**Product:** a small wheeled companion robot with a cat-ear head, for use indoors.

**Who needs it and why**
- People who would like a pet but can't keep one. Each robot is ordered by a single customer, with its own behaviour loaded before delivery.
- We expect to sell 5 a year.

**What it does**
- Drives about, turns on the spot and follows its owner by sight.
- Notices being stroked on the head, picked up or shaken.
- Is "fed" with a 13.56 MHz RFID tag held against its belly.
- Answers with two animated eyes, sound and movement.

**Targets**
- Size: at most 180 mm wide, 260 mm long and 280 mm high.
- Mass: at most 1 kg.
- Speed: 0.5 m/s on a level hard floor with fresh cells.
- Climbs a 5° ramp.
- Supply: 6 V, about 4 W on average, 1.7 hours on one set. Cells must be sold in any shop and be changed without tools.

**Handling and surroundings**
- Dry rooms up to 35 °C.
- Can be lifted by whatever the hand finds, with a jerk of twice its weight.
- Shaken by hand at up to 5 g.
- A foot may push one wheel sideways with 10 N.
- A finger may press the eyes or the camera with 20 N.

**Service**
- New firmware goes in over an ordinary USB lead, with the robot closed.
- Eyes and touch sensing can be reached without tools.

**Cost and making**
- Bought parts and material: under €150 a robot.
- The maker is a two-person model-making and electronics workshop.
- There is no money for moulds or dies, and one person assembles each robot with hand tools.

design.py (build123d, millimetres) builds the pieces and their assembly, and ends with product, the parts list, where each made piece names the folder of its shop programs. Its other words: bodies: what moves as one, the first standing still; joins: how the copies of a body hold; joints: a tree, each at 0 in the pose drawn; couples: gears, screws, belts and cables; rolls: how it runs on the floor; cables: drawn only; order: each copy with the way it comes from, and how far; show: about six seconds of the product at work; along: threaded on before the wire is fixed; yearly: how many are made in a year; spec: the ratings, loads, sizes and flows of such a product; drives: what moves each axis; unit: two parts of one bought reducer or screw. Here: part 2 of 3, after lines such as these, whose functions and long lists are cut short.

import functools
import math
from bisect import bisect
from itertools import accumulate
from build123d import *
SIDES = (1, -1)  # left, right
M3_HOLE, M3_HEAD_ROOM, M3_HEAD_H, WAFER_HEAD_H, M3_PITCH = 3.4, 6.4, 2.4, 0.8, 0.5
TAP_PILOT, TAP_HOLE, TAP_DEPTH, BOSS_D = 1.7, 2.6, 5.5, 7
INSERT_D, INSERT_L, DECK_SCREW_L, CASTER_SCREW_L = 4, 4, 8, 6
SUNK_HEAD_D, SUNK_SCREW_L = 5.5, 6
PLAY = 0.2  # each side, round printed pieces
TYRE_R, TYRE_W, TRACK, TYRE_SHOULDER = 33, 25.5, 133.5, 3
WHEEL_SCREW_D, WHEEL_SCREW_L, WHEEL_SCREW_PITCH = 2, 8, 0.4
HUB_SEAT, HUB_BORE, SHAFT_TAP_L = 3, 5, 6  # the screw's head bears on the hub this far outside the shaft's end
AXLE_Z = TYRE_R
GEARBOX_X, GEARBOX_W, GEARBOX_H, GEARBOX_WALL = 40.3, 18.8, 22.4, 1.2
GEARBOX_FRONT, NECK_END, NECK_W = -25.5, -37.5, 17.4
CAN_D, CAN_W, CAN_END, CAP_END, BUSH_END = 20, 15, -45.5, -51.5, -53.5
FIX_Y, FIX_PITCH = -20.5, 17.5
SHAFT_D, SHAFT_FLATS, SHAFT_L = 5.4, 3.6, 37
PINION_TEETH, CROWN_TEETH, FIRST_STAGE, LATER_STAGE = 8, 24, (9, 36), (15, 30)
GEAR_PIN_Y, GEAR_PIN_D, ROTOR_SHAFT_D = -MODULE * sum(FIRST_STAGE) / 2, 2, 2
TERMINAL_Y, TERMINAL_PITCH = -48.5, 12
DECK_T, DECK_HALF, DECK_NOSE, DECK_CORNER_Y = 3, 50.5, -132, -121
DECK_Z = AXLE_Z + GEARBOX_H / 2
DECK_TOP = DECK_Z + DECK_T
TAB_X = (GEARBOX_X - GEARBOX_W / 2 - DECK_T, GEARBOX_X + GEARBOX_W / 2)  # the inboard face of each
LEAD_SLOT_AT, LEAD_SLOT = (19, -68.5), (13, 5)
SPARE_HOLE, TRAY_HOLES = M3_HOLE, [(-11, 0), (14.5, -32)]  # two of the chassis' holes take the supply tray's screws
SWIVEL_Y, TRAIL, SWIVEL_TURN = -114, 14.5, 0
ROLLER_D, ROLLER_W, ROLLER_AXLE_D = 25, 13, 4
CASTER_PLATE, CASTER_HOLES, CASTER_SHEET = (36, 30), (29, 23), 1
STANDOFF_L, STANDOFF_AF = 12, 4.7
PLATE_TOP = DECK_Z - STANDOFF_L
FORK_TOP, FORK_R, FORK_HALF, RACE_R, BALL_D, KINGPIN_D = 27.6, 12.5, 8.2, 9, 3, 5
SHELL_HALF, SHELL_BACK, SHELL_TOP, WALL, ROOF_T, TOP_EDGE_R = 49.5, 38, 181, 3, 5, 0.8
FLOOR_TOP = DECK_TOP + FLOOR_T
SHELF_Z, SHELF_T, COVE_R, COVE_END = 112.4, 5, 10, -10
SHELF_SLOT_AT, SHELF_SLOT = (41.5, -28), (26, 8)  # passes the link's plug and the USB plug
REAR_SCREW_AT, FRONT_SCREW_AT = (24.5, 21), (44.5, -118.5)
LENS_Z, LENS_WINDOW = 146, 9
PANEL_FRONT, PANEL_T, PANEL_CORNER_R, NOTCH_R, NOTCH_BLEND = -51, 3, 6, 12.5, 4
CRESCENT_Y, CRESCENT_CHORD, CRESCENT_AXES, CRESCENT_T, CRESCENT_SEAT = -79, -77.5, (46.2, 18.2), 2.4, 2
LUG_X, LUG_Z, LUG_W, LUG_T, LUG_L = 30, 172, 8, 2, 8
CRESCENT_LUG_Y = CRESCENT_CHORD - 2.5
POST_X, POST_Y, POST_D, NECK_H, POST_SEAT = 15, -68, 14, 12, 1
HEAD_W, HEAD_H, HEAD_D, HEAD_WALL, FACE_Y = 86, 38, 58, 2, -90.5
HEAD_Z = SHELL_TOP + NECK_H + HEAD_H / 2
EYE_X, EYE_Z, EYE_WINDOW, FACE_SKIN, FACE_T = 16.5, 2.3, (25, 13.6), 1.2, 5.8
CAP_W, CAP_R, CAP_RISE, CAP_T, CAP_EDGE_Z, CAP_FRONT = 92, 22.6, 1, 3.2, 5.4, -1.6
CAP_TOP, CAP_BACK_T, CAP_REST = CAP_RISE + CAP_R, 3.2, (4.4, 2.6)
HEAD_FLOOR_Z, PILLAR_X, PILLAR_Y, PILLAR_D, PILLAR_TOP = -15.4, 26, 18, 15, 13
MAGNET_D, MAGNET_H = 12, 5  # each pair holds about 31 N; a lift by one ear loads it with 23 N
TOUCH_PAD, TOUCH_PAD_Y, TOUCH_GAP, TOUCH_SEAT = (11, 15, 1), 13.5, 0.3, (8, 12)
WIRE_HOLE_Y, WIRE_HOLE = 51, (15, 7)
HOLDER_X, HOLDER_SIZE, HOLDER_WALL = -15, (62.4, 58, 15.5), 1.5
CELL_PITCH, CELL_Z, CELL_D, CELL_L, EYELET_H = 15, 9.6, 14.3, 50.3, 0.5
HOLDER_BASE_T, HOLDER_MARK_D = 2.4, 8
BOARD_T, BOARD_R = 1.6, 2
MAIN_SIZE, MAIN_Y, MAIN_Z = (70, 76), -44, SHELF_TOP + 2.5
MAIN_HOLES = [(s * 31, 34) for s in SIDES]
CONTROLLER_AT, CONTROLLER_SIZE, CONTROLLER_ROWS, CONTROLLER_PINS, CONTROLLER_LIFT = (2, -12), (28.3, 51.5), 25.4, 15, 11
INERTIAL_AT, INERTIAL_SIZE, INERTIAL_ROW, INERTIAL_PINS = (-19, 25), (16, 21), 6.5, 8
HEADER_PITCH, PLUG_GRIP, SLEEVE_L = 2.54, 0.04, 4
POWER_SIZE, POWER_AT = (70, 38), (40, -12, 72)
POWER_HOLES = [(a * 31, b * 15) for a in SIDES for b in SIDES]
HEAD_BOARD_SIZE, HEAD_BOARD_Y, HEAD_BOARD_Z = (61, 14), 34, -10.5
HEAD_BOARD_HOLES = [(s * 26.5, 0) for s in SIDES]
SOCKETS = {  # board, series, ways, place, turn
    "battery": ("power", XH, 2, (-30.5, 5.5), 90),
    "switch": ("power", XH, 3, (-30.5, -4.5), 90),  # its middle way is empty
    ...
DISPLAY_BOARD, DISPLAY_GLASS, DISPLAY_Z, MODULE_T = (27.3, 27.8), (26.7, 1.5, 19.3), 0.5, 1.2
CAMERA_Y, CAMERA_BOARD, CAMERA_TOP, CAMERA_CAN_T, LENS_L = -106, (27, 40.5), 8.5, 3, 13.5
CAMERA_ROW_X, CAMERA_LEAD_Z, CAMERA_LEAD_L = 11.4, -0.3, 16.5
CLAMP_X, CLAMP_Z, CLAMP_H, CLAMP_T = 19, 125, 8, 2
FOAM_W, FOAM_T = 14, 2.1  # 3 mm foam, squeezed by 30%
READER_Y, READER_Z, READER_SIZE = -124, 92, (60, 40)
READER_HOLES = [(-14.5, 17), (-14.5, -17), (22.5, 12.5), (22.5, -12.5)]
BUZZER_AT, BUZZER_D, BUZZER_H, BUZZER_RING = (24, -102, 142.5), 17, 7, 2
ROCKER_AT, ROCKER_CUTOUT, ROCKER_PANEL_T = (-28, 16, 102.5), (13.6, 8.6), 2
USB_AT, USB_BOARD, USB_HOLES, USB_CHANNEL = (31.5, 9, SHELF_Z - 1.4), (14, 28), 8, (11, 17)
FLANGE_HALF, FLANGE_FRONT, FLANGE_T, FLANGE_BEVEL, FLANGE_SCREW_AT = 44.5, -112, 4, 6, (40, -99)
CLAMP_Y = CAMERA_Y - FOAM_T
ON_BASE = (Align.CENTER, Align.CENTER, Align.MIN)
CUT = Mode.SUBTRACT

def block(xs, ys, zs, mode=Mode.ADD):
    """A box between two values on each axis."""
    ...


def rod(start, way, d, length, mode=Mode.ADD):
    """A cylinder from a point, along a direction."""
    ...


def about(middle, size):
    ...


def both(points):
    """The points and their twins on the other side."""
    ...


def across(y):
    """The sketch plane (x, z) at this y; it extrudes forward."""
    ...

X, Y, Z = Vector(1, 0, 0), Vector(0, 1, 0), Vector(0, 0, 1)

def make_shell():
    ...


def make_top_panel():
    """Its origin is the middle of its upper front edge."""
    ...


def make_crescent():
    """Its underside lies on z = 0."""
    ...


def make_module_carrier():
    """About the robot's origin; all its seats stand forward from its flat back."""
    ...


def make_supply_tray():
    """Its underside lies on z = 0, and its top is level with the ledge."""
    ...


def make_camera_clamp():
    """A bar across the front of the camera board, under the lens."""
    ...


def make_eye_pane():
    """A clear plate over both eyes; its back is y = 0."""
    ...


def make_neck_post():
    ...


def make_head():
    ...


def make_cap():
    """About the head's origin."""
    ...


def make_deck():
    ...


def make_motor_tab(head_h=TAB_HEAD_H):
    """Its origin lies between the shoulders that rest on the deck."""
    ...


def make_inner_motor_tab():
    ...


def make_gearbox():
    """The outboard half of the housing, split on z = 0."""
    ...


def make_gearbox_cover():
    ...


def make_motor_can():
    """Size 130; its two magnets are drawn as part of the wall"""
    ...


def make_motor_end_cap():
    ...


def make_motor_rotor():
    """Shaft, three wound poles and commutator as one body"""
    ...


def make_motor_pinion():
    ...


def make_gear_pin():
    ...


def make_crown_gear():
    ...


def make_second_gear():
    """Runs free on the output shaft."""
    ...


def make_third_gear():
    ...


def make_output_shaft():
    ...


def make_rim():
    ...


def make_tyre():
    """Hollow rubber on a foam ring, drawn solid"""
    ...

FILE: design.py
# ---------------------------------------------------------------- caster: the origin is on the floor under the swivel

def make_caster_plate():
    """The stamped plate with its race and its riveted kingpin."""
    under, race = PLATE_TOP - CASTER_SHEET, FORK_TOP + BALL_D + 0.05
    with BuildPart() as plate:
        with BuildSketch(Plane.XY.offset(under)):
            RectangleRounded(*CASTER_PLATE, 3.4)
            with GridLocations(*CASTER_HOLES, 2, 2):
                Circle(M3_HOLE / 2, mode=CUT)
            Circle(RACE_R + 3, mode=CUT)
        extrude(amount=CASTER_SHEET)
        with BuildSketch(Plane.XZ):
            rivet_z = FORK_TOP - CASTER_SHEET - 0.1
            Polygon((0, rivet_z - 1.2), (4, rivet_z - 1.2), (4.5, rivet_z), (KINGPIN_D / 2, rivet_z), (KINGPIN_D / 2, FORK_TOP + 1), (6, FORK_TOP + 1),
                    (RACE_R - 1.7, race), (RACE_R + 1.7, race), (RACE_R + 2, race - 1.5), (RACE_R + 3, race - 1.5), (RACE_R + 3, PLATE_TOP),
                    (RACE_R + 2, PLATE_TOP - 0.6), (RACE_R - 2, PLATE_TOP - 0.6), (5.5, FORK_TOP + 2), (4, FORK_TOP + 2), (3, FORK_TOP + 3.2), (0, FORK_TOP + 3.6), align=None)
        revolve(axis=Axis.Z)
    return plate.part


def make_caster_balls():
    """The swivel's loose balls, drawn as one ring"""
    with BuildPart() as balls:
        Torus(RACE_R, 0.4)
        with PolarLocations(RACE_R, 16):
            Sphere(BALL_D / 2)
    return balls.part


def fork_plan(inset):
    with BuildSketch() as plan:
        Circle(FORK_R - inset)
        with Locations((0, -TRAIL)):
            Rectangle(2 * (FORK_HALF - inset), TRAIL + 4 * inset)
        fillet(plan.vertices().group_by(Axis.Y)[-1], 6 + inset)
    return plan.sketch


def make_caster_fork():
    axle_z = ROLLER_D / 2
    with BuildPart() as fork:
        extrude(fork_plan(0), FORK_TOP)
        fillet(fork.faces().sort_by(Axis.Z)[-1].edges(), 1.2)
        extrude(fork_plan(CASTER_SHEET), FORK_TOP - CASTER_SHEET, mode=CUT)
        with BuildSketch(Plane.YZ) as cheek:
            Polygon((-TRAIL + 1, FORK_TOP), (-TRAIL - 2, FORK_TOP - 4), (-TRAIL - 4, axle_z - 4), (-TRAIL + 2, axle_z - 4), (4, FORK_TOP - 5),
                    (FORK_R + 1, FORK_TOP - 3.5), (FORK_R + 1, FORK_TOP + 1), (-TRAIL + 1, FORK_TOP + 1), align=None)
            fillet(cheek.vertices().group_by(Axis.Y)[0], 3)
        extrude(amount=2 * FORK_R, both=True, mode=Mode.INTERSECT)
        with BuildSketch(Plane.XY.offset(FORK_TOP)):
            Circle(RACE_R + 1.8)
            Circle(RACE_R + 1.4, mode=CUT)
        extrude(amount=0.7)
        rod((0, 0, axle_z), Z, KINGPIN_D + 0.1, FORK_TOP, CUT)
        rod((-FORK_R, -TRAIL, axle_z), X, ROLLER_AXLE_D, 2 * FORK_R, CUT)
    return fork.part


def make_caster_axle():
    with BuildPart() as axle:
        Cylinder(3.4, 2 * FORK_HALF + 3.6)
        fillet(axle.edges().filter_by(GeomType.CIRCLE), 1.6)
        Cylinder(4, 2 * FORK_HALF, mode=CUT)
        Cylinder(ROLLER_AXLE_D / 2, 2 * FORK_HALF)
    return axle.part


def make_caster_roller():
    with BuildPart() as roller:
        Cylinder(ROLLER_D / 2, ROLLER_W)
        fillet(roller.edges().filter_by(GeomType.CIRCLE), 2)
        for s in SIDES:
            rod((0, 0, s * ROLLER_W / 2), -s * Z, ROLLER_D - 7, 1.2, CUT)
        Cylinder(4, 2 * (FORK_HALF - CASTER_SHEET - PLAY))
        Hole(ROLLER_AXLE_D / 2 + 0.05)
    return roller.part


def make_standoff():
    with BuildPart() as standoff:
        with BuildSketch():
            RegularPolygon(STANDOFF_AF / 2, 6, major_radius=False)
            Circle(1.5, mode=CUT)
        extrude(amount=STANDOFF_L)
    return standoff.part


# ---------------------------------------------------------------- supply

def make_cell_holder():
    width, length, height = HOLDER_SIZE
    inside = length / 2 - HOLDER_WALL
    with BuildPart() as holder:
        with BuildSketch(across(length / 2)) as section:
            Rectangle(width, height, align=(Align.CENTER, Align.MIN))
            fillet(section.vertices().group_by(Axis.Y)[-1], 4)
        extrude(amount=length)
        with BuildSketch(across(inside)):
            with Locations((0, CELL_Z)), GridLocations(CELL_PITCH, 1, 4, 1):
                Circle(CELL_D / 2)
            with Locations((0, CELL_Z + 2.4)):  # the ribs reach over the cells' middles and clip them
                Rectangle(3 * CELL_PITCH + CELL_D - 0.8, height, align=(Align.CENTER, Align.MIN))
        extrude(amount=2 * inside, mode=CUT)
        block(about(0, 2 * width), (-19, 19), (CELL_Z + 1, height), CUT)  # finger room
        block(about(0, 3 * CELL_PITCH), (-inside + 10, inside - 10), (CELL_Z - 2, height), CUT)
        for s in SIDES:  # slots in the end walls
            for end in SIDES:
                block(about(s * CELL_PITCH, 1.8), (end * inside, end * length / 2), (CELL_Z - 5, CELL_Z + 1), CUT)
        with BuildSketch(across(length / 2)):  # the ring behind a spring's seat
            with Locations((CELLS[1][0], CELL_Z)):
                Circle(HOLDER_MARK_D / 2)
                Circle(HOLDER_MARK_D / 2 - 0.6, mode=CUT)
        extrude(amount=0.3, mode=CUT)
        for x, _ in CELLS:  # a countersunk hole under the middle of each cell
            rod((x, 0, HOLDER_BASE_T), Z, SUNK_HEAD_D, CELL_Z, CUT)
            with Locations((x, 0, HOLDER_BASE_T)):
                CounterSinkHole(M3_HOLE / 2, SUNK_HEAD_D / 2, counter_sink_angle=90)
        for x, plus in CELLS:
            rod((x, plus * inside, CELL_Z), plus * Y, 3, HOLDER_WALL, CUT)
            block(about(x, 0.8), (-plus * inside, -plus * length / 2), about(CELL_Z, 0.6), CUT)
        for x, plus in CELLS[:3]:  # room for the links
            block((x, x - CELL_PITCH), (plus * inside, plus * (inside - 0.4)), about(CELL_Z, 2.4), CUT)
    return holder.part


def make_cell_eyelet():
    """The plus contact, riveted through the holder's end; z points outward from the wall's inside."""
    with BuildPart() as eyelet:
        rod((0, 0, -EYELET_H), Z, 5.5, EYELET_H)
        rod((0, 0, 0), Z, 3, HOLDER_WALL)
        rod((0, 0, HOLDER_WALL), Z, 4.6, 0.4)
        rod((0, 0, 0), Z, 2, HOLDER_WALL + 1, CUT)
    return eyelet.part


def make_cell_spring():
    """The minus contact, its tail hooked through the wall: a conical coil, drawn as its envelope at the fitted length"""
    fitted = HOLDER_SIZE[1] - 2 * HOLDER_WALL - EYELET_H - CELL_L + 0.3
    with BuildPart() as spring:
        with Locations((0, 0, -fitted)):
            Cone(2.2, 4, fitted, align=ON_BASE)
            Cone(1.6, 3.4, fitted, align=ON_BASE, mode=CUT)
        block(about(0, 7.4), about(0, 0.6), (-0.6, 0))
        block(about(0, 0.8), about(0, 0.6), (0, HOLDER_WALL))
    return spring.part


def make_cell_link():
    """Joins an eyelet to the next cell's spring."""
    with BuildPart() as link:
        with BuildSketch():
            Rectangle(CELL_PITCH, 2, align=(Align.MIN, Align.CENTER))
            Circle(2.75, mode=CUT)
            with Locations((CELL_PITCH, 0)):
                Circle(4, mode=CUT)
        extrude(amount=-0.3)
    return link.part


def make_cell():
    with BuildPart() as cell:
        Cylinder(CELL_D / 2, CELL_L - 1.2, align=ON_BASE)
        chamfer(cell.edges().filter_by(GeomType.CIRCLE), 0.4)
        Cylinder(2.55, CELL_L, align=ON_BASE)
    return cell.part


def make_switch_body():
    """KCD11 rocker switch; the panel's face is y = 0."""
    width, height = (size - PLAY for size in ROCKER_CUTOUT)
    with BuildPart() as body:
        block(about(0, 15), (0, 1.5), about(0, 10.5))
        block(about(0, width), (-10, 0), about(0, height))
        block(about(0, 11.4), (-2, 1.5), about(0, 7), CUT)
        with BuildSketch():  # snap wings
            Polygon((width / 2, -7), (width / 2 + 0.5, -ROCKER_PANEL_T), (width / 2, -ROCKER_PANEL_T), align=None)
            mirror(about=Plane.YZ)
        extrude(amount=2, both=True)
        for s in SIDES:
            block(about(s * 2.5, 0.6), (-15, -10), about(0, 3.6))
    return body.part


def make_switch_rocker():
    with BuildPart() as rocker:
        with BuildSketch():
            Polygon((-5.5, -2), (5.5, -2), (5.5, 2.2), (4.8, 5.2), (0, 3), (-5.5, 2.2), align=None)
        extrude(amount=3.3, both=True)
    return rocker.part


# ---------------------------------------------------------------- boards and modules

def bare_board(size, holes):
    with BuildSketch() as outline:
        RectangleRounded(*size, BOARD_R)
        with Locations(holes):
            Circle(TAP_HOLE / 2, mode=CUT)
    return outline.sketch


def make_main_board():
    with BuildPart() as board:
        extrude(bare_board(MAIN_SIZE, MAIN_HOLES), BOARD_T)
    return board.part


def make_power_board():
    with BuildPart() as board:
        extrude(bare_board(POWER_SIZE, POWER_HOLES), BOARD_T)
    return board.part


def make_head_board():
    with BuildPart() as board:
        extrude(bare_board(HEAD_BOARD_SIZE, HEAD_BOARD_HOLES), BOARD_T)
    return board.part


def make_socket(series, ways):
    """JST top-entry header; the slot in one wall keys the plug."""
    pitch, ends, depth, height, _ = series
    length = (ways - 1) * pitch + ends
    with BuildPart() as socket:
        Box(length, depth, height, align=ON_BASE)
        block(about(0, length - 1.2), about(0, depth - 1.2), (1.5, height), CUT)
        block(about(0, length - 4), (0, depth), (2.5, height), CUT)
    return socket.part


def make_plug(series, ways):
    pitch, ends, depth, height, mated = series
    length = (ways - 1) * pitch + ends
    with BuildPart() as plug:
        block(about(0, length - 1.2), about(0, depth - 1.2 + PLUG_GRIP), (1.5, height))
        block(about(0, length - 4.4), (0, depth / 2), (3, height))
        block(about(0, length), about(0, depth), (height, mated))
    return plug.part


def make_controller():
    """ESP32 DevKit on two header sockets, antenna to the back."""
    width, length = CONTROLLER_SIZE
    with BuildPart() as module:
        with BuildSketch(Plane.XY.offset(CONTROLLER_LIFT)):
            RectangleRounded(width, length, 2)
        extrude(amount=BOARD_T)
        with GridLocations(CONTROLLER_ROWS, 1, 2, 1):
            Box(HEADER_PITCH, CONTROLLER_PINS * HEADER_PITCH, CONTROLLER_LIFT, align=ON_BASE)
        top = CONTROLLER_LIFT + BOARD_T
        with Locations((0, 0, top)), GridLocations(CONTROLLER_ROWS, HEADER_PITCH, 2, CONTROLLER_PINS):
            Box(1, 1, 1, align=ON_BASE)
        block(about(0, 18), (0, length / 2), (top, top + 0.8))
        block(about(0, 7.6), (-length / 2 - 0.5, -length / 2 + 5), (top, top + 2.8))
        block(about(0, 6.8), (-length / 2 - 0.5, -length / 2 + 4), (top + 0.5, top + 2.3), CUT)
    return module.part


def make_controller_shield():
    with BuildPart() as shield:
        Box(15.8, 17.6, 2.4, align=ON_BASE)
        fillet(shield.faces().sort_by(Axis.Z)[-1].edges(), 0.4)
    return shield.part


def make_status_led():
    with BuildPart() as led:
        Box(3.2, 1.6, 1.1, align=ON_BASE)
    return led.part


def make_usb_plug():
    """Angled micro-USB plug; the socket's mouth is y = 0."""
    with BuildPart() as plug:
        block(about(0, 6.8), (0, 4.5), about(0, 1.8 + PLUG_GRIP))
        block((-5.5, 9), (-7, 0), about(0, 6))
    return plug.part


def make_inertial_module():
    """GY-521 on its pin header."""
    with BuildPart() as module:
        block(about(INERTIAL_ROW, HEADER_PITCH), about(0, INERTIAL_PINS * HEADER_PITCH), (0, HEADER_PITCH))
        with BuildSketch(Plane.XY.offset(HEADER_PITCH)):
            RectangleRounded(*INERTIAL_SIZE, 1)
            with Locations((-5, 0)), GridLocations(1, 15, 1, 2):
                Circle(1.5, mode=CUT)
        extrude(amount=MODULE_T)
        with Locations((0, 0, HEADER_PITCH + MODULE_T)):
            Box(4, 4, 0.9, align=ON_BASE)
            with Locations((INERTIAL_ROW, 0)), GridLocations(1, HEADER_PITCH, 1, INERTIAL_PINS):
                Box(1, 1, 1, align=ON_BASE)
    return module.part


def make_display_glass():
    """Its face is y = 0."""
    with BuildPart() as glass:
        Box(*DISPLAY_GLASS, align=(Align.CENTER, Align.MIN, Align.CENTER))
    return glass.part


def make_display_board():
    """With the sleeved ends of its lead, which is soldered in place of a header."""
    width, height = DISPLAY_BOARD
    front = DISPLAY_GLASS[1]
    with BuildPart() as board:
        with BuildSketch(across(front + MODULE_T)):
            Rectangle(width, height)
            with GridLocations(width - 4, height - 4, 2, 2):
                Circle(1, mode=CUT)
        extrude(amount=MODULE_T)
        block(about(0, 4 * HEADER_PITCH), (front + MODULE_T, front + MODULE_T + SLEEVE_L), about(height / 2 - 1.8, HEADER_PITCH))
    return board.part


def make_touch_pad():
    """TTP223 module with a soldered lead, its electrode up on z = 0."""
    width, length, thickness = TOUCH_PAD
    with BuildPart() as pad:
        block(about(0, width), about(0, length), (-thickness, 0))
        block(about(0, 3), about(0, 1.6), (-thickness - 1.1, -thickness))
        block(about(0, 3 * HEADER_PITCH), (length / 2 - HEADER_PITCH, length / 2), (-thickness - HEADER_PITCH, -thickness))
    return pad.part


def make_camera_board():
    """ESP32-CAM; the origin is on its front, on the lens' axis."""
    width, height = CAMERA_BOARD
    with BuildPart() as board:
        block(about(0, width), (0, MODULE_T), (CAMERA_TOP - height, CAMERA_TOP))
        block(about(0, 16), (MODULE_T, MODULE_T + CAMERA_CAN_T), about(CLAMP_Z - LENS_Z + 2, 17))
        block(about(0, 14), (-2, 0), (-11, 4))
        for s in SIDES:
            block(about(s * CAMERA_ROW_X, HEADER_PITCH), (MODULE_T, MODULE_T + 8.5), (CAMERA_TOP - 21.5, CAMERA_TOP - 1.2))
        # its lead is soldered and sleeved on the upper six pins of the right header: 5 V, ground and the serial line
        block(about(-CAMERA_ROW_X, HEADER_PITCH), (MODULE_T, MODULE_T + CAMERA_LEAD_L), about(CAMERA_LEAD_Z, 6 * HEADER_PITCH))
    return board.part


def make_camera_pad():
    """Sticks under the clamp."""
    with BuildPart() as pad:
        block(about(0, FOAM_W), about(0, CLAMP_H), (-FOAM_T, 0))
    return pad.part


def make_camera_lens():
    with BuildPart() as lens:
        block(about(0, LENS_WINDOW - 0.5), (-8.5, -2), about(0, LENS_WINDOW - 0.5))
        rod((0, -8.5, 0), -Y, 7.8, LENS_L - 8.5)
        chamfer(lens.faces().sort_by(Axis.Y)[0].edges(), 0.8)
        rod((0, -LENS_L, 0), Y, 3.6, 0.8, CUT)
    return lens.part


def make_lens_glass():
    with BuildPart() as glass:
        rod((0, 0.2 - LENS_L, 0), Y, 3.6, 0.6)
    return glass.part


def make_tag_reader():
    """RC522 with the sleeved ends of its soldered lead; its coil side is y = 0."""
    with BuildPart() as reader:
        with BuildSketch(across(BOARD_T)):
            RectangleRounded(*READER_SIZE, 1.5)
            with Locations(READER_HOLES):
                Circle(1.4, mode=CUT)
        extrude(amount=BOARD_T)
        block(about(-15, 5), (BOARD_T, BOARD_T + 1), about(0, 5))
        block(about(-21, 4.5), (BOARD_T, BOARD_T + 3.6), about(9, 11))
        block(about(-28, HEADER_PITCH), (BOARD_T, BOARD_T + 14), about(0, 8 * HEADER_PITCH))
    return reader.part


def make_buzzer():
    """Its sounding face is y = 0."""
    with BuildPart() as buzzer:
        rod((0, 0, 0), Y, BUZZER_D, BUZZER_H)
        rod((0, 0, 0), Y, 2.4, 2, CUT)
        for s in SIDES:
            rod((s * 5, BUZZER_H, 0), Y, 0.8, 2)
    return buzzer.part


def make_usb_board():
    """The origin is on its upper side, between its holes."""
    with BuildPart() as board:
        block(about(0, USB_BOARD[0]), (-3, USB_BOARD[1] - 3), (-BOARD_T, 0))
        with GridLocations(USB_HOLES, 1, 2, 1):
            Hole(TAP_HOLE / 2)
    return board.part


def make_usb_socket():
    """USB Type-C receptacle, mouth 8.34 x 2.56."""
    with BuildPart() as socket:
        with BuildSketch(across(0)):
            SlotOverall(8.94, 3.2)
        extrude(amount=7.4)
        with BuildSketch(across(0)):
            SlotOverall(8.34, 2.56)
        extrude(amount=6.2, mode=CUT)
        block(about(0, 6.7), (-6.2, -1.5), about(0, 0.7))
    return socket.part


# ---------------------------------------------------------------- standard parts

def make_screw(length, d=3, head_d=5.6, head_h=M3_HEAD_H, point=0.36):
    """Pan head with a cross recess, ISO 7045."""
    with BuildPart() as screw:
        with BuildSketch(Plane.XZ):
            with BuildLine():
                Polyline((0.29 * head_d, head_h), (0, head_h), (0, -length), (max(d / 2 - point, 0.2), -length), (d / 2, point - length), (d / 2, 0),
                         (head_d / 2, 0), (head_d / 2, 0.45 * head_h))
                RadiusArc((head_d / 2, 0.45 * head_h), (0.29 * head_d, head_h), -0.6 * head_h)
            make_face()
        revolve(axis=Axis.Z)
        with Locations((0, 0, head_h)), PolarLocations(0, 2, angular_range=180):
            Box(0.5 * head_d, 0.12 * head_d, head_h, mode=CUT)
    return screw.part


def make_wafer_screw(length, d=3, head_d=5.6):
    with BuildPart() as screw:
        Cylinder(head_d / 2, WAFER_HEAD_H, align=ON_BASE)
        fillet(screw.faces().sort_by(Axis.Z)[-1].edges(), 0.4)
        rod((0, 0, 0), -Z, d, length)
        with Locations((0, 0, WAFER_HEAD_H)), PolarLocations(0, 2, angular_range=180):
            Box(2.4, 0.6, 2.4, mode=CUT)
    return screw.part


def make_sunk_screw(length=SUNK_SCREW_L, d=3):
    """Countersunk head with a cross recess, ISO 7046; the origin is on its top."""
    with BuildPart() as screw:
        Cone(d / 2, SUNK_HEAD_D / 2, (SUNK_HEAD_D - d) / 2, align=(Align.CENTER, Align.CENTER, Align.MAX))
        rod((0, 0, 0), -Z, d, length)
        with PolarLocations(0, 2, angular_range=180):
            Box(2.6, 0.6, 3, mode=CUT)
    return screw.part


def make_tapping_screw(length):
    return make_screw(length, d=2.2, head_d=4.2, head_h=1.8, point=1.76)


def make_nut():
    """ISO 10511, with its nylon collar."""
    with BuildPart() as nut:
        with BuildSketch():
            RegularPolygon(2.75, 6, major_radius=False)
            Circle(1.5, mode=CUT)
        extrude(amount=2.7)
        with BuildSketch(Plane.XY.offset(2.7)):
            Circle(2.7)
            Circle(1.5, mode=CUT)
        extrude(amount=1.3)
    return nut.part


def make_insert():
    with BuildPart() as insert:
        rod((0, 0, 0), -Z, INSERT_D, INSERT_L)
        Hole(1.5)
    return insert.part


def make_magnet():
    with BuildPart() as magnet:
        Cylinder(MAGNET_D / 2, MAGNET_H, align=ON_BASE)
        chamfer(magnet.edges().filter_by(GeomType.CIRCLE), 0.15)
    return magnet.part


# ---------------------------------------------------------------- places

def facing(point, way):
    """A place whose z axis points that way."""
    return Plane(point, z_dir=way).location


GEARMOTORS = [Location((s * GEARBOX_X, 0, AXLE_Z), (0, s * 90, 0)) for s in SIDES]
WHEELS = [Location((s * TRACK / 2, 0, AXLE_Z), (0, s * 90, 0)) * Rot(Z=90 - s * 90) for s in SIDES]
INNER_TABS, OUTER_TABS = ([Plane((s * x + (s - 1) * DECK_T / 2, FIX_Y, DECK_TOP), x_dir=Y, z_dir=X).location for s in SIDES] for x in TAB_X)
FIXINGS = [(s, AXLE_Z + up * FIX_PITCH / 2) for s in SIDES for up in SIDES]
CASTER_SCREWS_AT = [(a * CASTER_HOLES[0] / 2, SWIVEL_Y + b * CASTER_HOLES[1] / 2) for a in SIDES for b in SIDES]
SWIVEL = Pos(0, SWIVEL_Y) * Rot(Z=SWIVEL_TURN)
ROLLER = SWIVEL * Location((0, -TRAIL, ROLLER_D / 2), (0, 90, 0))
HEAD_PLACE = Pos(0, FACE_Y, HEAD_Z)
DISPLAYS = [HEAD_PLACE * Pos(s * EYE_X, FACE_SKIN, DISPLAY_Z) for s in SIDES]
TOUCH_PLACE = HEAD_PLACE * Pos(0, TOUCH_PAD_Y, CAP_TOP - CAP_T - TOUCH_GAP)
MAGNETS = [HEAD_PLACE * Pos(s * PILLAR_X, PILLAR_Y, z) for z in (PILLAR_TOP - MAGNET_H, PILLAR_TOP) for s in SIDES]
HOLDER_PLACE = Pos(HOLDER_X, 0, FLOOR_TOP)
CELLS = [((1.5 - k) * CELL_PITCH, (-1) ** k) for k in range(4)]  # x in the holder, and the way along y that plus points
CELL_END = HOLDER_SIZE[1] / 2 - HOLDER_WALL
MAIN_PLACE = Pos(0, MAIN_Y, MAIN_Z)
POWER_PLACE = Plane(POWER_AT, x_dir=-Y, z_dir=-X).location
HEAD_BOARD_PLACE = HEAD_PLACE * Pos(0, HEAD_BOARD_Y, HEAD_BOARD_Z)
BOARDS = {"main": MAIN_PLACE, "power": POWER_PLACE, "head": HEAD_BOARD_PLACE}
CONTROLLER_PLACE = MAIN_PLACE * Pos(*CONTROLLER_AT, BOARD_T)
CONTROLLER_TOP = CONTROLLER_PLACE * Pos(Z=CONTROLLER_LIFT + BOARD_T)
USB_PLUG_PLACE = CONTROLLER_TOP * Pos(0, -CONTROLLER_SIZE[1] / 2 - 0.5, 1.4)
CAMERA_PLACE = Pos(0, CAMERA_Y, LENS_Z)
CLAMP_PLACE = Plane((0, CLAMP_Y, CLAMP_Z), x_dir=X, z_dir=-Y).location
PLUGS = {name: BOARDS[board] * Pos(*at, BOARD_T) * Rot(Z=turn) for name, (board, _, _, at, turn) in SOCKETS.items()}

MAIN_SCREWS = [MAIN_PLACE * Pos(x, y, BOARD_T) for x, y in MAIN_HOLES]
POWER_SCREWS = [POWER_PLACE * Pos(u, v, BOARD_T) for u, v in POWER_HOLES]
HEAD_BOARD_SCREWS = [HEAD_BOARD_PLACE * Pos(x, y, BOARD_T) for x, y in HEAD_BOARD_HOLES]
READER_SCREWS = [facing((x, READER_Y, READER_Z + z), -Y) for x, z in READER_HOLES]
CLAMP_SCREWS = [facing((s * CLAMP_X, CLAMP_Y - CLAMP_T, CLAMP_Z), -Y) for s in SIDES]
USB_SCREWS = [facing(Vector(USB_AT) + (s * USB_HOLES / 2, 0, -BOARD_T), -Z) for s in SIDES]
PANEL_SCREWS = [facing((s * LUG_X, PANEL_FRONT + LUG_T, LUG_Z), Y) for s in SIDES]
CRESCENT_SCREW = facing((0, CRESCENT_LUG_Y + LUG_T, LUG_Z), Y)
HOLDER_SCREWS = [HOLDER_PLACE * Pos(x, 0, HOLDER_BASE_T) for x, _ in CELLS[::3]]


def contact(x, way):
    """The place of a contact on the holder's end wall, toward y or -y."""
    return HOLDER_PLACE * Plane((x, way * CELL_END, CELL_Z), x_dir=-X, z_dir=way * Y).location


if __name__ == "__main__":
    tab, inner_tab, post, magnet = make_motor_tab(), make_inner_motor_tab(), make_neck_post(), make_magnet()
    standoff, rim, tyre = make_standoff(), make_rim(), make_tyre()
    gearbox, gearbox_cover, can, end_cap = make_gearbox(), make_gearbox_cover(), make_motor_can(), make_motor_end_cap()
    rotor, pinion, gear_pin, output_shaft = make_motor_rotor(), make_motor_pinion(), make_gear_pin(), make_output_shaft()
    crown_gear, second_gear, third_gear = make_crown_gear(), make_second_gear(), make_third_gear()
    eyelet, spring, link, cell = make_cell_eyelet(), make_cell_spring(), make_cell_link(), make_cell()
    display_glass, display_board = make_display_glass(), make_display_board()
    socket = {name: make_socket(series, ways) for name, (_, series, ways, _, _) in SOCKETS.items()}
    plug = {name: make_plug(series, ways) for name, (_, series, ways, _, _) in SOCKETS.items()}
    m3x6, m3x8, m3x20, m3x30, nut, insert = make_screw(6), make_screw(8), make_screw(20), make_screw(30), make_nut(), make_insert()
    deck_screw, caster_screw, sunk_screw = make_wafer_screw(DECK_SCREW_L), make_wafer_screw(CASTER_SCREW_L), make_sunk_screw()
    tapping, long_tapping = make_tapping_screw(6.5), make_tapping_screw(8)
    wheel_screw = make_screw(WHEEL_SCREW_L, d=WHEEL_SCREW_D, head_d=4, head_h=1.6)
    two_way, links, heads, eyes = ("left motor", "right motor", "buzzer"), ("power link", "main link"), ("head", "neck"), ("left eye", "right eye")
    assembly = Compound(children=[
        Pos(Z=DECK_Z) * make_deck(),  # Deck-1
        *[place * tab for place in OUTER_TABS],  # Motor tab
        *[place * inner_tab for place in INNER_TABS],  # Inner motor tab
        *[place * gearbox for place in GEARMOTORS],  # Gearbox
        *[place * gearbox_cover for place in GEARMOTORS],  # Gearbox cover
        *[place * can for place in GEARMOTORS],  # Motor can
        *[place * end_cap for place in GEARMOTORS],  # Motor end cap
        *[place * rotor for place in GEARMOTORS],  # Motor rotor
        *[place * pinion for place in GEARMOTORS],  # Motor pinion
        *[place * Pos(Y=GEAR_PIN_Y) * gear_pin for place in GEARMOTORS],  # Gear pin
        *[place * Pos(Y=GEAR_PIN_Y) * crown_gear for place in GEARMOTORS],  # Crown gear
        *[place * second_gear for place in GEARMOTORS],  # Second gear
        *[place * Pos(Y=GEAR_PIN_Y) * third_gear for place in GEARMOTORS],  # Third gear
        *[place * output_shaft for place in GEARMOTORS],  # Output shaft
        *[facing((s * (TAB_X[1] + DECK_T), FIX_Y, z), s * X) * m3x30 for s, z in FIXINGS],  # Motor screw
        *[Plane((s * TAB_X[0], FIX_Y, z), x_dir=Y, z_dir=-s * X).location * nut for s, z in FIXINGS],  # Nut
        *[place * rim for place in WHEELS],  # Rim
        *[place * tyre for place in WHEELS],  # Tyre
        *[facing((s * (GEARBOX_X + SHAFT_L / 2 + HUB_SEAT), 0, AXLE_Z), s * X) * wheel_screw for s in SIDES],  # Wheel screw
        *[Pos(x, y, PLATE_TOP) * standoff for x, y in CASTER_SCREWS_AT],  # Standoff
        *[Pos(x, y, DECK_TOP) * deck_screw for x, y in CASTER_SCREWS_AT],  # Deck screw
        *[facing((x, y, PLATE_TOP - CASTER_SHEET), -Z) * caster_screw for x, y in CASTER_SCREWS_AT],  # Caster screw
        Pos(Y=SWIVEL_Y) * make_caster_plate(),  # Caster plate-1
        Pos(0, SWIVEL_Y, FORK_TOP + BALL_D / 2 + 0.03) * make_caster_balls(),  # Caster balls-1
        SWIVEL * make_caster_fork(),  # Caster fork-1
        ROLLER * make_caster_axle(),  # Caster axle-1
        ROLLER * make_caster_roller(),  # Caster roller-1
        Pos() * make_shell(),  # Shell-1
        *[facing((x, y, DECK_TOP), -Z) * insert for x, y in both([REAR_SCREW_AT])],  # Insert
        *[facing((x, y, DECK_Z), -Z) * m3x6 for x, y in both([REAR_SCREW_AT])],  # Ledge screw
        *[facing((x, y, DECK_Z), -Z) * long_tapping for x, y in both([FRONT_SCREW_AT])],  # Foot screw
        Pos(0, PANEL_FRONT, SHELL_TOP) * make_top_panel(),  # Top panel-1
        Pos(Z=SHELL_TOP - CRESCENT_SEAT) * make_crescent(),  # Crescent cover-1
        *[Pos(s * POST_X, POST_Y, SHELL_TOP - POST_SEAT) * insert for s in SIDES],  # Insert
        *[Pos(s * POST_X, POST_Y, SHELL_TOP - POST_SEAT) * post for s in SIDES],  # Neck post
        *[Pos(s * POST_X, POST_Y, HEAD_Z + HEAD_FLOOR_Z) * m3x20 for s in SIDES],  # Neck screw
        HEAD_PLACE * make_head(),  # Head-1
        HEAD_PLACE * make_cap(),  # Cap-1
        HEAD_PLACE * Pos(Z=EYE_Z) * make_eye_pane(),  # Eye pane-1
        *[place * magnet for place in MAGNETS],  # Magnet
        HEAD_BOARD_PLACE * make_head_board(),  # Head board-1
        *[place * display_glass for place in DISPLAYS],  # Eye display
        *[place * display_board for place in DISPLAYS],  # Display board
        TOUCH_PLACE * make_touch_pad(),  # Touch sensor-1
        Pos() * make_module_carrier(),  # Module carrier-1
        *[facing((x, y, SHELF_Z), -Z) * insert for x, y in both([FLANGE_SCREW_AT])],  # Insert
        *[facing((x, y, SHELF_Z - FLANGE_T), -Z) * m3x8 for x, y in both([FLANGE_SCREW_AT])],  # Carrier screw
        CAMERA_PLACE * make_camera_board(),  # Camera board-1
        CAMERA_PLACE * make_camera_lens(),  # Camera lens-1
        CAMERA_PLACE * make_lens_glass(),  # Lens glass-1
        CLAMP_PLACE * make_camera_clamp(),  # Camera clamp-1
        CLAMP_PLACE * make_camera_pad(),  # Camera pad-1
        Pos(0, READER_Y, READER_Z) * make_tag_reader(),  # Tag reader-1
        Pos(BUZZER_AT) * make_buzzer(),  # Buzzer-1
        Pos(ROCKER_AT) * make_switch_body(),  # Main switch-1
        Pos(ROCKER_AT) * make_switch_rocker(),  # Switch rocker-1
        Pos(USB_AT) * make_usb_board(),  # USB board-1
        Pos(USB_AT) * Pos(0, USB_BOARD[1] - 1, -BOARD_T - 1.6) * make_usb_socket(),  # USB socket-1
        USB_PLUG_PLACE * make_usb_plug(),  # USB plug-1
        Pos(Z=DECK_TOP) * make_supply_tray(),  # Supply tray-1
        *[facing((x, y, DECK_TOP), -Z) * insert for x, y in TRAY_HOLES],  # Insert
        *[facing((x, y, DECK_Z), -Z) * m3x6 for x, y in TRAY_HOLES],  # Tray screw
        HOLDER_PLACE * make_cell_holder(),  # Cell holder-1
        *[place * Pos(Z=-HOLDER_BASE_T) * insert for place in HOLDER_SCREWS],  # Insert

        *[place * sunk_screw for place in HOLDER_SCREWS],  # Holder screw
        *[contact(x, plus) * eyelet for x, plus in CELLS],  # Cell eyelet
        *[contact(x, -plus) * spring for x, plus in CELLS],  # Cell spring
        *[contact(x, plus) * link for x, plus in CELLS[:3]],  # Cell link
        *[contact(x, plus) * Pos(Z=-EYELET_H - CELL_L) * cell for x, plus in CELLS],  # Cell
        POWER_PLACE * make_power_board(),  # Power board-1
        MAIN_PLACE * make_main_board(),  # Main board-1
        CONTROLLER_PLACE * make_controller(),  # Controller-1
        CONTROLLER_TOP * Pos(0, 10, 0.8) * make_controller_shield(),  # Controller shield-1
        CONTROLLER_TOP * Pos(-2, 22, 0.8) * make_status_led(),  # Status LED-1
        MAIN_PLACE * Pos(*INERTIAL_AT, BOARD_T) * make_inertial_module(),  # Inertial sensor-1
        PLUGS["battery"] * socket["battery"],  # Battery socket-1
        PLUGS["battery"] * plug["battery"],  # Battery plug-1
        PLUGS["switch"] * socket["switch"],  # Switch socket-1
        PLUGS["switch"] * plug["switch"],  # Switch plug-1
        *[PLUGS[name] * socket[name] for name in two_way],  # Two-way socket
        *[PLUGS[name] * plug[name] for name in two_way],  # Two-way plug
        *[PLUGS[name] * socket[name] for name in links],  # Link socket
        *[PLUGS[name] * plug[name] for name in links],  # Link plug
        *[PLUGS[name] * socket[name] for name in heads],  # Head socket
        *[PLUGS[name] * plug[name] for name in heads],  # Head plug
        *[PLUGS[name] * socket[name] for name in eyes],  # Eye socket
        *[PLUGS[name] * plug[name] for name in eyes],  # Eye plug
        PLUGS["touch"] * socket["touch"],  # Touch socket-1
        PLUGS["touch"] * plug["touch"],  # Touch plug-1
        PLUGS["reader"] * socket["reader"],  # Reader socket-1
        PLUGS["reader"] * plug["reader"],  # Reader plug-1
        PLUGS["camera"] * socket["camera"],  # Camera socket-1
        PLUGS["camera"] * plug["camera"],  # Camera plug-1
        *[place * tapping for place in [*READER_SCREWS, *CLAMP_SCREWS, *USB_SCREWS, *POWER_SCREWS, CRESCENT_SCREW, *HEAD_BOARD_SCREWS, *MAIN_SCREWS, *PANEL_SCREWS]],  # Tapping screw
    ])


# ---------------------------------------------------------------- product
def copies(name, *numbers):
    return [f"{name}-{n}" for n in numbers]


def made(folder, material, finish):
    return {"folder": folder, "material": material, "finish": finish}


def bought(name, material, finish, grams, **more):
    return {"bought": name, "material": material, "finish": finish, "grams": grams, **more}


def lead(d, colour, *points, start=None, end=None):
    """A cable on the frame through these points; it leaves and arrives along start and end."""
    points = [Vector(p) for p in points]
    ways = [(points[min(k + 1, len(points) - 1)] - points[max(k - 1, 0)]) for k in range(len(points))]
    ways[0], ways[-1] = start or ways[0], end or ways[-1]
    return {"d": d, "finish": f"{colour} plastic", "through": [["frame", list(p), list(w.normalized())] for p, w in zip(points, ways)]}


def pin(name, number=None):
    """Where a wire leaves a plug: at one of its ways, or at its middle."""
    _, (pitch, *_, mated), ways, _, _ = SOCKETS[name]
    return (PLUGS[name] * Pos(0 if number is None else (number - (ways + 1) / 2) * pitch, 0, mated)).position


SILVER, BLACK, YELLOW, WHITE = "#c3c8d0 plastic", "#1c1c1e plastic", "#eccb12 plastic", "#f0efe8 plastic"
GEARMOTOR = "TT gearmotor, brushed DC motor 130, 6 V 1.5 A stall, 100 nF suppression capacitor, gearbox 1:48, 200 rpm, steel output shaft tapped M2"
WHEEL = "TT wheel 66 x 25 with rubber tyre, hub drilled for an M2 screw"
CASTER = "swivel caster 25 mm with ball race"
HOLDER = "battery holder for 4 x AA alkaline cells, 6 V 2.5 Ah"
DISPLAY = "OLED display module 0.96 inch SSD1306, I2C, 3.3 V"
CAMERA = "camera module ESP32-CAM with OV2640, 5 V"
CONTROLLER = "ESP32 DevKit V1 Wi-Fi module, fed with 3.3 V, on header sockets"
SWITCH = "rocker switch KCD11, 6 A"
USB = "USB-C socket on breakout board"
NAMES = ("left", "right")
LATER_RATIO, FIRST_RATIO = LATER_STAGE[1] / LATER_STAGE[0], FIRST_STAGE[1] / FIRST_STAGE[0]
GEARMOTOR_PIECES = ("Gearbox", "Gearbox cover", "Motor can", "Motor end cap", "Motor rotor", "Motor pinion", "Gear pin", "Crown gear", "Second gear", "Third gear", "Output shaft")


def step(put, way=None, travel=None, path=None):
    where = {"path": path} if path else {"from": list(way), "travel": travel} if way else {}
    return {"put": put if isinstance(put, list) else [put], **where}


def tappers(first, last):
    return copies("Tapping screw", *range(first, last + 1))


def motor_leads(k, s):
    """Both gearmotors have red on the same terminal, which is the lower one on the left; the leads come up through the deck in a service loop."""
    out = []
    for number, up, colour in ((1, -s, "red"), (2, s, "black")):
        x, z, slot_x = s * (GEARBOX_X - CAN_W / 2 - 1.5), AXLE_Z + up * TERMINAL_PITCH / 2, s * (LEAD_SLOT_AT[0] + 2 * up)
        to = pin(f"{NAMES[k]} motor", number)
        out.append(lead(1.3, colour, (x, TERMINAL_Y, z), (s * (23 + up), -54, z - 2), (slot_x, LEAD_SLOT_AT[1] + 3, DECK_Z - 8), (slot_x, LEAD_SLOT_AT[1], DECK_Z + 1),
                        (slot_x - 2 * s, -73, DECK_TOP + 10), (slot_x - 14 * s, -77, to.Z), (5 * s - 1, -62, to.Z + 3), (14, to.Y - 2, to.Z), to, start=-s * X, end=X))
    return out


def head_leads():
    """Ground, 3.3 V, data, clock and the touch signal, from the main board to the head board."""
    out, hole_y = [], FACE_Y + WIRE_HOLE_Y
    for number, colour in enumerate(("black", "red", "white", "yellow", "brown"), 1):
        start, to, x = pin("head", number), pin("neck", number), (number - 2.5) * 1.8
        out.append(lead(1.2, colour, start, start + (-3, 0, 16), (x + 9, hole_y - 1 + x, 165), (x + 2, hole_y - 4, SHELL_TOP - 2), (x, hole_y, HEAD_Z - HEAD_H / 2),
                        (x, hole_y, HEAD_Z - 2), (to.X, (to.Y + hole_y) / 2, to.Z + 9), to, start=Z, end=-Z))
    return out


DISPLAY_LEADS = [(place * Pos(0, DISPLAY_GLASS[1] + MODULE_T + SLEEVE_L, DISPLAY_BOARD[1] / 2 - 1.8)).position for place in DISPLAYS]
TOUCH_LEAD = (TOUCH_PLACE * Pos(0, TOUCH_PAD[1] / 2, -TOUCH_PAD[2] - HEADER_PITCH / 2)).position
CAMERA_LEAD = (CAMERA_PLACE * Pos(-CAMERA_ROW_X, MODULE_T + CAMERA_LEAD_L, CAMERA_LEAD_Z)).position
BATTERY_MINUS, BATTERY_PLUS = ((contact(x, -1) * Pos(Z=HOLDER_WALL)).position for x in (CELLS[0][0], CELLS[3][0]))
SWITCH_TABS = [Vector(ROCKER_AT) + (s * 2.5, -15, 0) for s in SIDES]
SLOT = Vector(*SHELF_SLOT_AT, SHELF_Z + SHELF_T / 2)
PLUG_KINDS = (("Battery", "XH", 2, 3, 1), ("Switch", "XH", 3, 3, 1), ("Two-way", "PH", 2, 2, 3), ("Touch", "PH", 3, 2, 1), ("Camera", "PH", 4, 2, 1), ("Eye", "PH", 4, 2, 2),
              ("Head", "PH", 5, 2, 2), ("Reader", "PH", 7, 2, 1), ("Link", "PH", 9, 2, 2))  # series, ways, amperes, copies
MAIN_SOCKETS = ["Two-way socket-3", "Link socket-2", "Head socket-1", "Reader socket-1", "Camera socket-1"]
POWER_SOCKETS = ["Battery socket-1", "Switch socket-1", "Two-way socket-1", "Two-way socket-2", "Link socket-1"]
HEAD_SOCKETS = ["Head socket-2", "Eye socket-1", "Eye socket-2", "Touch socket-1"]

product = {
    "name": "Wheeled companion robot with a cat-ear head",
    "yearly": 5,
    "pieces": {
        "Shell": made("shell", "PLA", SILVER),
        "Top panel": made("top_panel", "PLA", BLACK),
        "Crescent cover": made("crescent", "PLA", BLACK),
        "Module carrier": made("module_carrier", "ABS", BLACK),  # carrier and clamp hold the warm camera board
        "Supply tray": made("supply_tray", "PLA", SILVER),
        "Camera clamp": made("camera_clamp", "ABS", BLACK),
        "Neck post": made("neck_post", "PLA", SILVER),
        "Head": made("head", "PLA", SILVER),
        "Cap": made("cap", "PLA", BLACK),
        "Eye pane": made("eye_pane", "PC", "clear"),
        "Deck": made("deck", "acrylic", "clear"),
        "Motor tab": made("motor_tab", "acrylic", "clear"),
        "Inner motor tab": made("inner_motor_tab", "acrylic", "clear"),
        "Head board": made("head_board", "FR4", "#1d6b52 plastic"),
        "Main board": made("main_board", "FR4", "#14301f plastic"),
        "Power board": made("power_board", "FR4", "#1d6b52 plastic"),
        "Gearbox": bought(GEARMOTOR, "ABS", YELLOW, 3.8),
        "Gearbox cover": bought(GEARMOTOR, "ABS", YELLOW, 3.8),
        "Motor can": bought(GEARMOTOR, "steel DC01", "zinc steel", 10.5),
        "Motor end cap": bought(GEARMOTOR, "PA6", WHITE, 1.5),
        "Motor rotor": bought(GEARMOTOR, "copper", "copper", 6.5),
        "Motor pinion": bought(GEARMOTOR, "acetal (POM)", WHITE, 0.1),
        "Gear pin": bought(GEARMOTOR, "steel C45", "steel", 0.4),
        "Crown gear": bought(GEARMOTOR, "acetal (POM)", WHITE, 0.5),
        "Second gear": bought(GEARMOTOR, "acetal (POM)", WHITE, 1.3),
        "Third gear": bought(GEARMOTOR, "acetal (POM)", WHITE, 0.6),
        "Output shaft": bought(GEARMOTOR, "steel C45", "steel", 8,
                               threads=[{"male": False, "d": WHEEL_SCREW_D, "pitch": WHEEL_SCREW_PITCH, "from": [0, 0, SHAFT_L / 2], "to": [0, 0, SHAFT_L / 2 - SHAFT_TAP_L]}]),
        "Rim": bought(WHEEL, "ABS", YELLOW, 13),
        "Tyre": bought(WHEEL, "rubber", "black rubber", 19),
        "Caster plate": bought(CASTER, "steel DC01", "zinc steel", 10),
        "Caster balls": bought(CASTER, "bearing steel 100Cr6", "steel", 1.8),
        "Caster fork": bought(CASTER, "steel DC01", "zinc steel", 9),
        "Caster axle": bought(CASTER, "cold-heading steel C10C", "zinc steel", 2.5),
        "Caster roller": bought(CASTER, "PP", WHITE, 5),
        "Standoff": bought("hexagon brass standoff M3 x 12, female both ends", "brass C360", "brass", 1.3,
                           threads=[{"male": False, "d": 3, "pitch": M3_PITCH, "from": [0, 0, 0], "to": [0, 0, STANDOFF_L]}]),
        "Cell holder": bought(HOLDER, "PP", BLACK, 14),
        "Cell eyelet": bought(HOLDER, "brass C260", "brass", 0.2),
        "Cell spring": bought(HOLDER, "spring steel", "nickel", 0.3, flexible=True),
        "Cell link": bought(HOLDER, "spring steel", "nickel", 0.04),
        "Cell": {"bought": "CELL AA", "finish": "#202024 paint", "grams": 23},
        "Main switch": bought(SWITCH, "PA6", BLACK, 1.8),
        "Switch rocker": bought(SWITCH, "PA6", "#d8262a plastic", 0.3),
        "Controller": bought(CONTROLLER, "FR4", "#16181c plastic", 11),
        "Controller shield": bought(CONTROLLER, "nickel silver", "nickel", 1),
        "Status LED": bought(CONTROLLER, "PC", "#38b6ff plastic", 0.02),
        "Inertial sensor": bought("inertial sensor module GY-521 (MPU-6050), I2C, 3.3 V", "FR4", "#23348c plastic", 2),
        "Eye display": bought(DISPLAY, "glass", "#05070a plastic", 1.8),
        "Display board": bought(DISPLAY, "FR4", "#1b3f94 plastic", 2.2),
        "Touch sensor": bought("capacitive touch sensor module TTP223, 3.3 V", "FR4", "#b82020 plastic", 0.6),
        "Camera board": bought(CAMERA, "FR4", "#16181c plastic", 8),
        "Camera lens": bought(CAMERA, "PC", BLACK, 1),
        "Lens glass": bought(CAMERA, "glass", "#d9b8c4 plastic", 0.02),
        "Camera pad": bought("self-adhesive foam pad 14 x 8 x 3", "foam", "black rubber", 0.03),
        "Tag reader": bought("RFID reader module RC522, 13.56 MHz, SPI, 3.3 V", "FR4", "#1b3f94 plastic", 8),
        "Buzzer": bought("piezo buzzer 17 x 7, 3 to 12 V", "ABS", BLACK, 1.5),
        "USB board": bought(USB, "FR4", "#16181c plastic", 1.2),
        "USB socket": bought(USB, "stainless steel 304", "nickel", 0.7),
        "USB plug": bought("angled micro-USB plug", "PVC", BLACK, 1.5),
        **{f"{name} {part}": bought(f"JST {series} connector {part}, {ways} ways, {amps} A", "PA6", WHITE, round(0.1 * ways, 1))
           for name, series, ways, amps, _ in PLUG_KINDS for part in ("socket", "plug")},
        "Magnet": {"bought": f"MAGNET {MAGNET_D}x{MAGNET_H}"},
        "Motor screw": {"bought": "ISO7045 M3x30"},
        "Neck screw": {"bought": "ISO7045 M3x20"},
        "Wheel screw": bought(f"pan-head screw M2 x {WHEEL_SCREW_L} to ISO 7045, cross recess, nylon locking patch", "cold-heading steel C10C", "zinc steel", 0.3,
                              threads=[{"male": True, "d": WHEEL_SCREW_D, "pitch": WHEEL_SCREW_PITCH, "from": [0, 0, 0], "to": [0, 0, -WHEEL_SCREW_L]}]),
        **{name: bought(f"wafer-head screw M3 x {length}, cross recess, nylon locking patch", "cold-heading steel C10C", "zinc steel", 0.5,
                        threads=[{"male": True, "d": 3, "pitch": M3_PITCH, "from": [0, 0, 0], "to": [0, 0, -length]}])
           for name, length in (("Deck screw", DECK_SCREW_L), ("Caster screw", CASTER_SCREW_L))},
        "Ledge screw": {"bought": "ISO7045 M3x6"},
        "Tray screw": {"bought": "ISO7045 M3x6"},
        "Carrier screw": {"bought": "ISO7045 M3x8"},
        "Holder screw": bought(f"countersunk screw M3 x {SUNK_SCREW_L} to ISO 7046, cross recess, nylon locking patch", "cold-heading steel C10C", "zinc steel", 0.4,
                               threads=[{"male": True, "d": 3, "pitch": M3_PITCH, "from": [0, 0, (3 - SUNK_HEAD_D) / 2], "to": [0, 0, -SUNK_SCREW_L]}]),
        "Nut": {"bought": "ISO10511 M3"},
        "Insert": {"bought": "INSERT M3x4"},
        "Tapping screw": {"bought": "TAPPING 2.2x6.5"},
        "Foot screw": {"bought": "TAPPING 2.2x8"},
    },
    "bodies": {
        "frame": ["Deck-1"],
        **{f"{side} {body}": [f"{piece}-{n}" for piece in pieces] for n, side in enumerate(NAMES, 1)
           for body, pieces in (("wheel", ("Output shaft", "Rim", "Tyre", "Wheel screw")), ("third gear", ("Third gear",)), ("second gear", ("Second gear",)),
                                ("crown gear", ("Crown gear",)), ("rotor", ("Motor rotor", "Motor pinion")))},
        "caster fork": ["Caster fork-1", "Caster axle-1"],
        "caster roller": ["Caster roller-1"],
    },
    "joins": [
        *[[f"Rim-{n}", f"Output shaft-{n}", "press"] for n in (1, 2)],
        *[[f"Insert-{n}", "Shell-1" if n <= 6 else "Supply tray-1", "press"] for n in range(1, 11)],  # knurled, and melted in with a hot tip
        *[join for n in (1, 2) for join in ([f"Magnet-{n}", "Head-1", "glue"], [f"Magnet-{n + 2}", "Cap-1", "glue"], [f"Magnet-{n + 2}", f"Magnet-{n}", "magnet"])],
        ["Camera pad-1", "Camera clamp-1", "glue"],
        ["Buzzer-1", "Module carrier-1", "glue"],
        ["Touch sensor-1", "Head-1", "glue"],
        ["Eye pane-1", "Head-1", "glue"],
        ["Main switch-1", "Shell-1", "snap"],
        ["USB plug-1", "Controller-1", "press"],
        ["USB socket-1", "USB board-1", "solder"],
        *[[f"Cell-{n}", "Cell holder-1", "snap"] for n in (1, 2, 3, 4)],
        # Of the controller only the two header sockets are soldered; the module pulls out of them
        *[[part, "Main board-1", "solder"] for part in ("Controller-1", "Inertial sensor-1", *MAIN_SOCKETS)],
        *[[part, "Power board-1", "solder"] for part in POWER_SOCKETS],
        *[[part, "Head board-1", "solder"] for part in HEAD_SOCKETS],
        # The plugs are keyed and held by friction ribs
        *[[f"{name} plug-{n}", f"{name} socket-{n}", "press"] for name, *_, count in PLUG_KINDS for n in range(1, count + 1)],
    ],
    "joints": [
        *[{"name": f"{side} wheel", "type": "hinge", "on": "frame", "moves": f"{side} wheel", "at": [s * GEARBOX_X, 0, AXLE_Z], "axis": [1, 0, 0]} for side, s in zip(NAMES, SIDES)],
        {"name": "caster swivel", "type": "hinge", "on": "frame", "moves": "caster fork", "at": [0, SWIVEL_Y, FORK_TOP], "axis": [0, 0, 1]},
        {"name": "caster roller", "type": "hinge", "on": "caster fork", "moves": "caster roller", "at": list(ROLLER.position), "axis": list(Plane(ROLLER).z_dir)},
        *[{"name": f"{side} {body}", "type": "hinge", "on": "frame", "moves": f"{side} {body}", "at": [s * GEARBOX_X, y, AXLE_Z], "axis": axis}
          for side, s in zip(NAMES, SIDES)
          for body, y, axis in (("third gear", GEAR_PIN_Y, [1, 0, 0]), ("second gear", 0, [1, 0, 0]), ("crown gear", GEAR_PIN_Y, [1, 0, 0]), ("rotor", NECK_END, [0, s, 0]))],
    ],
    "couples": [
        {"follows": f"{side} {follows}", "drive": f"{side} {drive}", "ratio": ratio, "between": [f"{small}-{n}", f"{large}-{n}"], "unit": True}
        for n, side in enumerate(NAMES, 1)
        for follows, drive, ratio, small, large in (
            ("third gear", "wheel", -LATER_RATIO, "Third gear", "Output shaft"),
            ("second gear", "third gear", -LATER_RATIO, "Second gear", "Third gear"),
            ("crown gear", "second gear", -FIRST_RATIO, "Crown gear", "Second gear"),
            ("rotor", "crown gear", -CROWN_TEETH / PINION_TEETH, "Motor pinion", "Crown gear"))],
    # Peak and speed are the gearmotor's at a stiff 6 V, stalled and unloaded; on fresh AA cells both wheels stall at about 0.05 N m
    # The controller ramps every change of speed over 0.5 s: the thrust then stays under the 3 N that would lift the caster.
    "drives": [{"joint": f"{side} wheel", "by": [f"Motor can-{n}", f"Motor rotor-{n}"], "rated": 0.02, "peak": 0.078, "speed": 1200, "brake": False} for n, side in enumerate(NAMES, 1)],
    "rolls": {"along": [0, -1, 0], "wheels": [["left wheel", "Tyre-1"], ["right wheel", "Tyre-2"], ["caster roller", "Caster roller-1"]]},
    # Rails:  6 V, 2.6 A with both motors stalled: four AA cells, battery plug, main switch on its own plug (orange and purple leads), 2 A resettable fuse and
    #         reverse protection on the power board. The battery's plug has two ways and the switch's three, so neither mates with the other's socket.
    #         5 V, 0.7 A: buck-boost converter on the power board, link cable, then the camera and the 3.3 V regulator. It has first call on the cells:
    #         a supervisor puts both bridges to sleep under 3.5 V and wakes them at 3.7 V, so half-used cells (5 V behind 1.15 ohms) still give it 4.6 W of the 4 W it needs.
    #         3.3 V, 0.45 A: a regulator on the main board, for controller, displays and sensors; it blocks backward, so USB can't feed the cells.
    # Motors: a DRV8837 bridge each (to 11 V, 1.8 A, with its own cut-outs), a resettable fuse each (holds the rated 0.5 A, trips by 1 A), a red and a black 24 AWG lead.
    #         A shunt reports their current over the link, and the controller stops them when it stays over 0.6 A a motor for 0.5 s.
    #         The bridges sleep until the controller wakes them, brake by shorting the motor, and lose their supply at the main switch.
    #         There are no encoders, brakes, fans or stop button.
    # Displays (I2C 0x3C, and 0x3D by its solder jumper) and touch sensor: a plug each on the head board, then the head lead. Inertial sensor: I2C on the main board.
    # Tag reader: SPI, reader plug. Camera: serial line, camera plug. Buzzer: a controller pin through 220 ohms, two-way plug. USB-C socket: a cable to the controller.
    # The looms of the link, the tag reader, the camera, the displays and the touch sensor are each drawn as one round cable
    "cables": [
        lead(1.6, "red", BATTERY_PLUS, BATTERY_PLUS + (8, -9, 3), (-6, -42, 68), (16, -35, 72), (18, 6, 76.5), pin("battery", 1), start=-Y, end=X),
        lead(1.6, "black", BATTERY_MINUS, BATTERY_MINUS + (2, -6, 5), (9, -29, 80), (16, 8, 80.5), pin("battery", 2), start=-Y, end=X),
        lead(1.6, "orange", SWITCH_TABS[1], SWITCH_TABS[1] + (-3, -8, -6), (-42, -14, 82), (-36, -38, 70), (-8, -45, 63), (19, -33, 62), (20, 7, 65), pin("switch", 1), start=-Y, end=X),
        lead(1.6, "purple", SWITCH_TABS[0], SWITCH_TABS[0] + (1, -8, -9), (-20, 6, 81), (-4, 19, 74), (18, 20, 71), pin("switch", 3), start=-Y, end=X),
        *[wire for k, s in enumerate(SIDES) for wire in motor_leads(k, s)],
        lead(3.4, "grey", pin("power link"), (16, -25, 88), (12, -39, 93), (24, -46, 98), (37, -39, 104), SLOT + (-1, -7, 2), (36, -38, 146), (4, -56, 162), (-24, -62, 148),
             pin("main link"), start=-X, end=-Z),
        lead(3.2, "blue", (-28, READER_Y + BOARD_T + 14, READER_Z), (-28, -92, 97), (-26, -87, 114), (-25, -86, 140), (-8, -70, 165), (20, -52, 150), pin("reader"), start=Y, end=-Z),
        lead(2.6, "green", CAMERA_LEAD, (-3, -76, 146), (19, -69, 143), pin("camera"), start=Y, end=-Z),
        *[lead(1.1, colour, Vector(BUZZER_AT) + (5 * s, BUZZER_H + 2, 0), (23 + 3 * s, -81, 148), (10, -58 + s, 153 + s), (-20, -42 + s, 148), pin("buzzer", n), start=Y, end=-Z)
          for n, s, colour in ((1, -1, "red"), (2, 1, "black"))],
        lead(2.8, "black", Vector(USB_AT) + (0, 7, -BOARD_T), (32, 8, 98), (38, -9, 100), SLOT + (1, 8, -2), (44, -33, 129), (44, -62, 134), (32, -83, 135),
             (USB_PLUG_PLACE * Pos(9, -3.5)).position, start=-Z, end=-X),
        *head_leads(),
        *[lead(2.4, "grey", start, start + (-2 * s, 15, 2), pin(f"{side} eye") + (0, -3, 9), pin(f"{side} eye"), start=Y, end=-Z) for side, s, start in zip(NAMES, SIDES, DISPLAY_LEADS)],
        lead(2, "brown", TOUCH_LEAD, TOUCH_LEAD + (-4, 10, -5), pin("touch"), start=Y, end=-Z),
    ],
    # Each lead comes soldered to its own part, ends in a keyed plug that passes the holes on its way, and is plugged in at that plug's step
    "order": [
        step("Deck-1"),
        step([*copies("Motor tab", 1, 2), *copies("Inner motor tab", 1, 2)], Z, 35),
        *[step([f"{piece}-{n}" for piece in GEARMOTOR_PIECES], -Z, 30) for n in (1, 2)],
        *[one for n, s in enumerate(SIDES) for one in (
            step(copies("Motor screw", 2 * n + 1, 2 * n + 2), s * X, 35),
            step(copies("Nut", 2 * n + 1, 2 * n + 2), path=[[-6 * s, 0, 0], [0, 0, -30]]))],
        {"group": "caster", "steps": [
            step(["Caster plate-1", "Caster balls-1", "Caster fork-1", "Caster axle-1", "Caster roller-1"]),
            step(copies("Standoff", 1, 2, 3, 4), Z, 15),
            step(copies("Caster screw", 1, 2, 3, 4), -Z, 35)]},
        step("@caster", -Z, 20),
        step(copies("Deck screw", 1, 2, 3, 4), Z, 12),
        {"group": "clamp", "steps": [step("Camera clamp-1"), step("Camera pad-1", Y, 10)]},
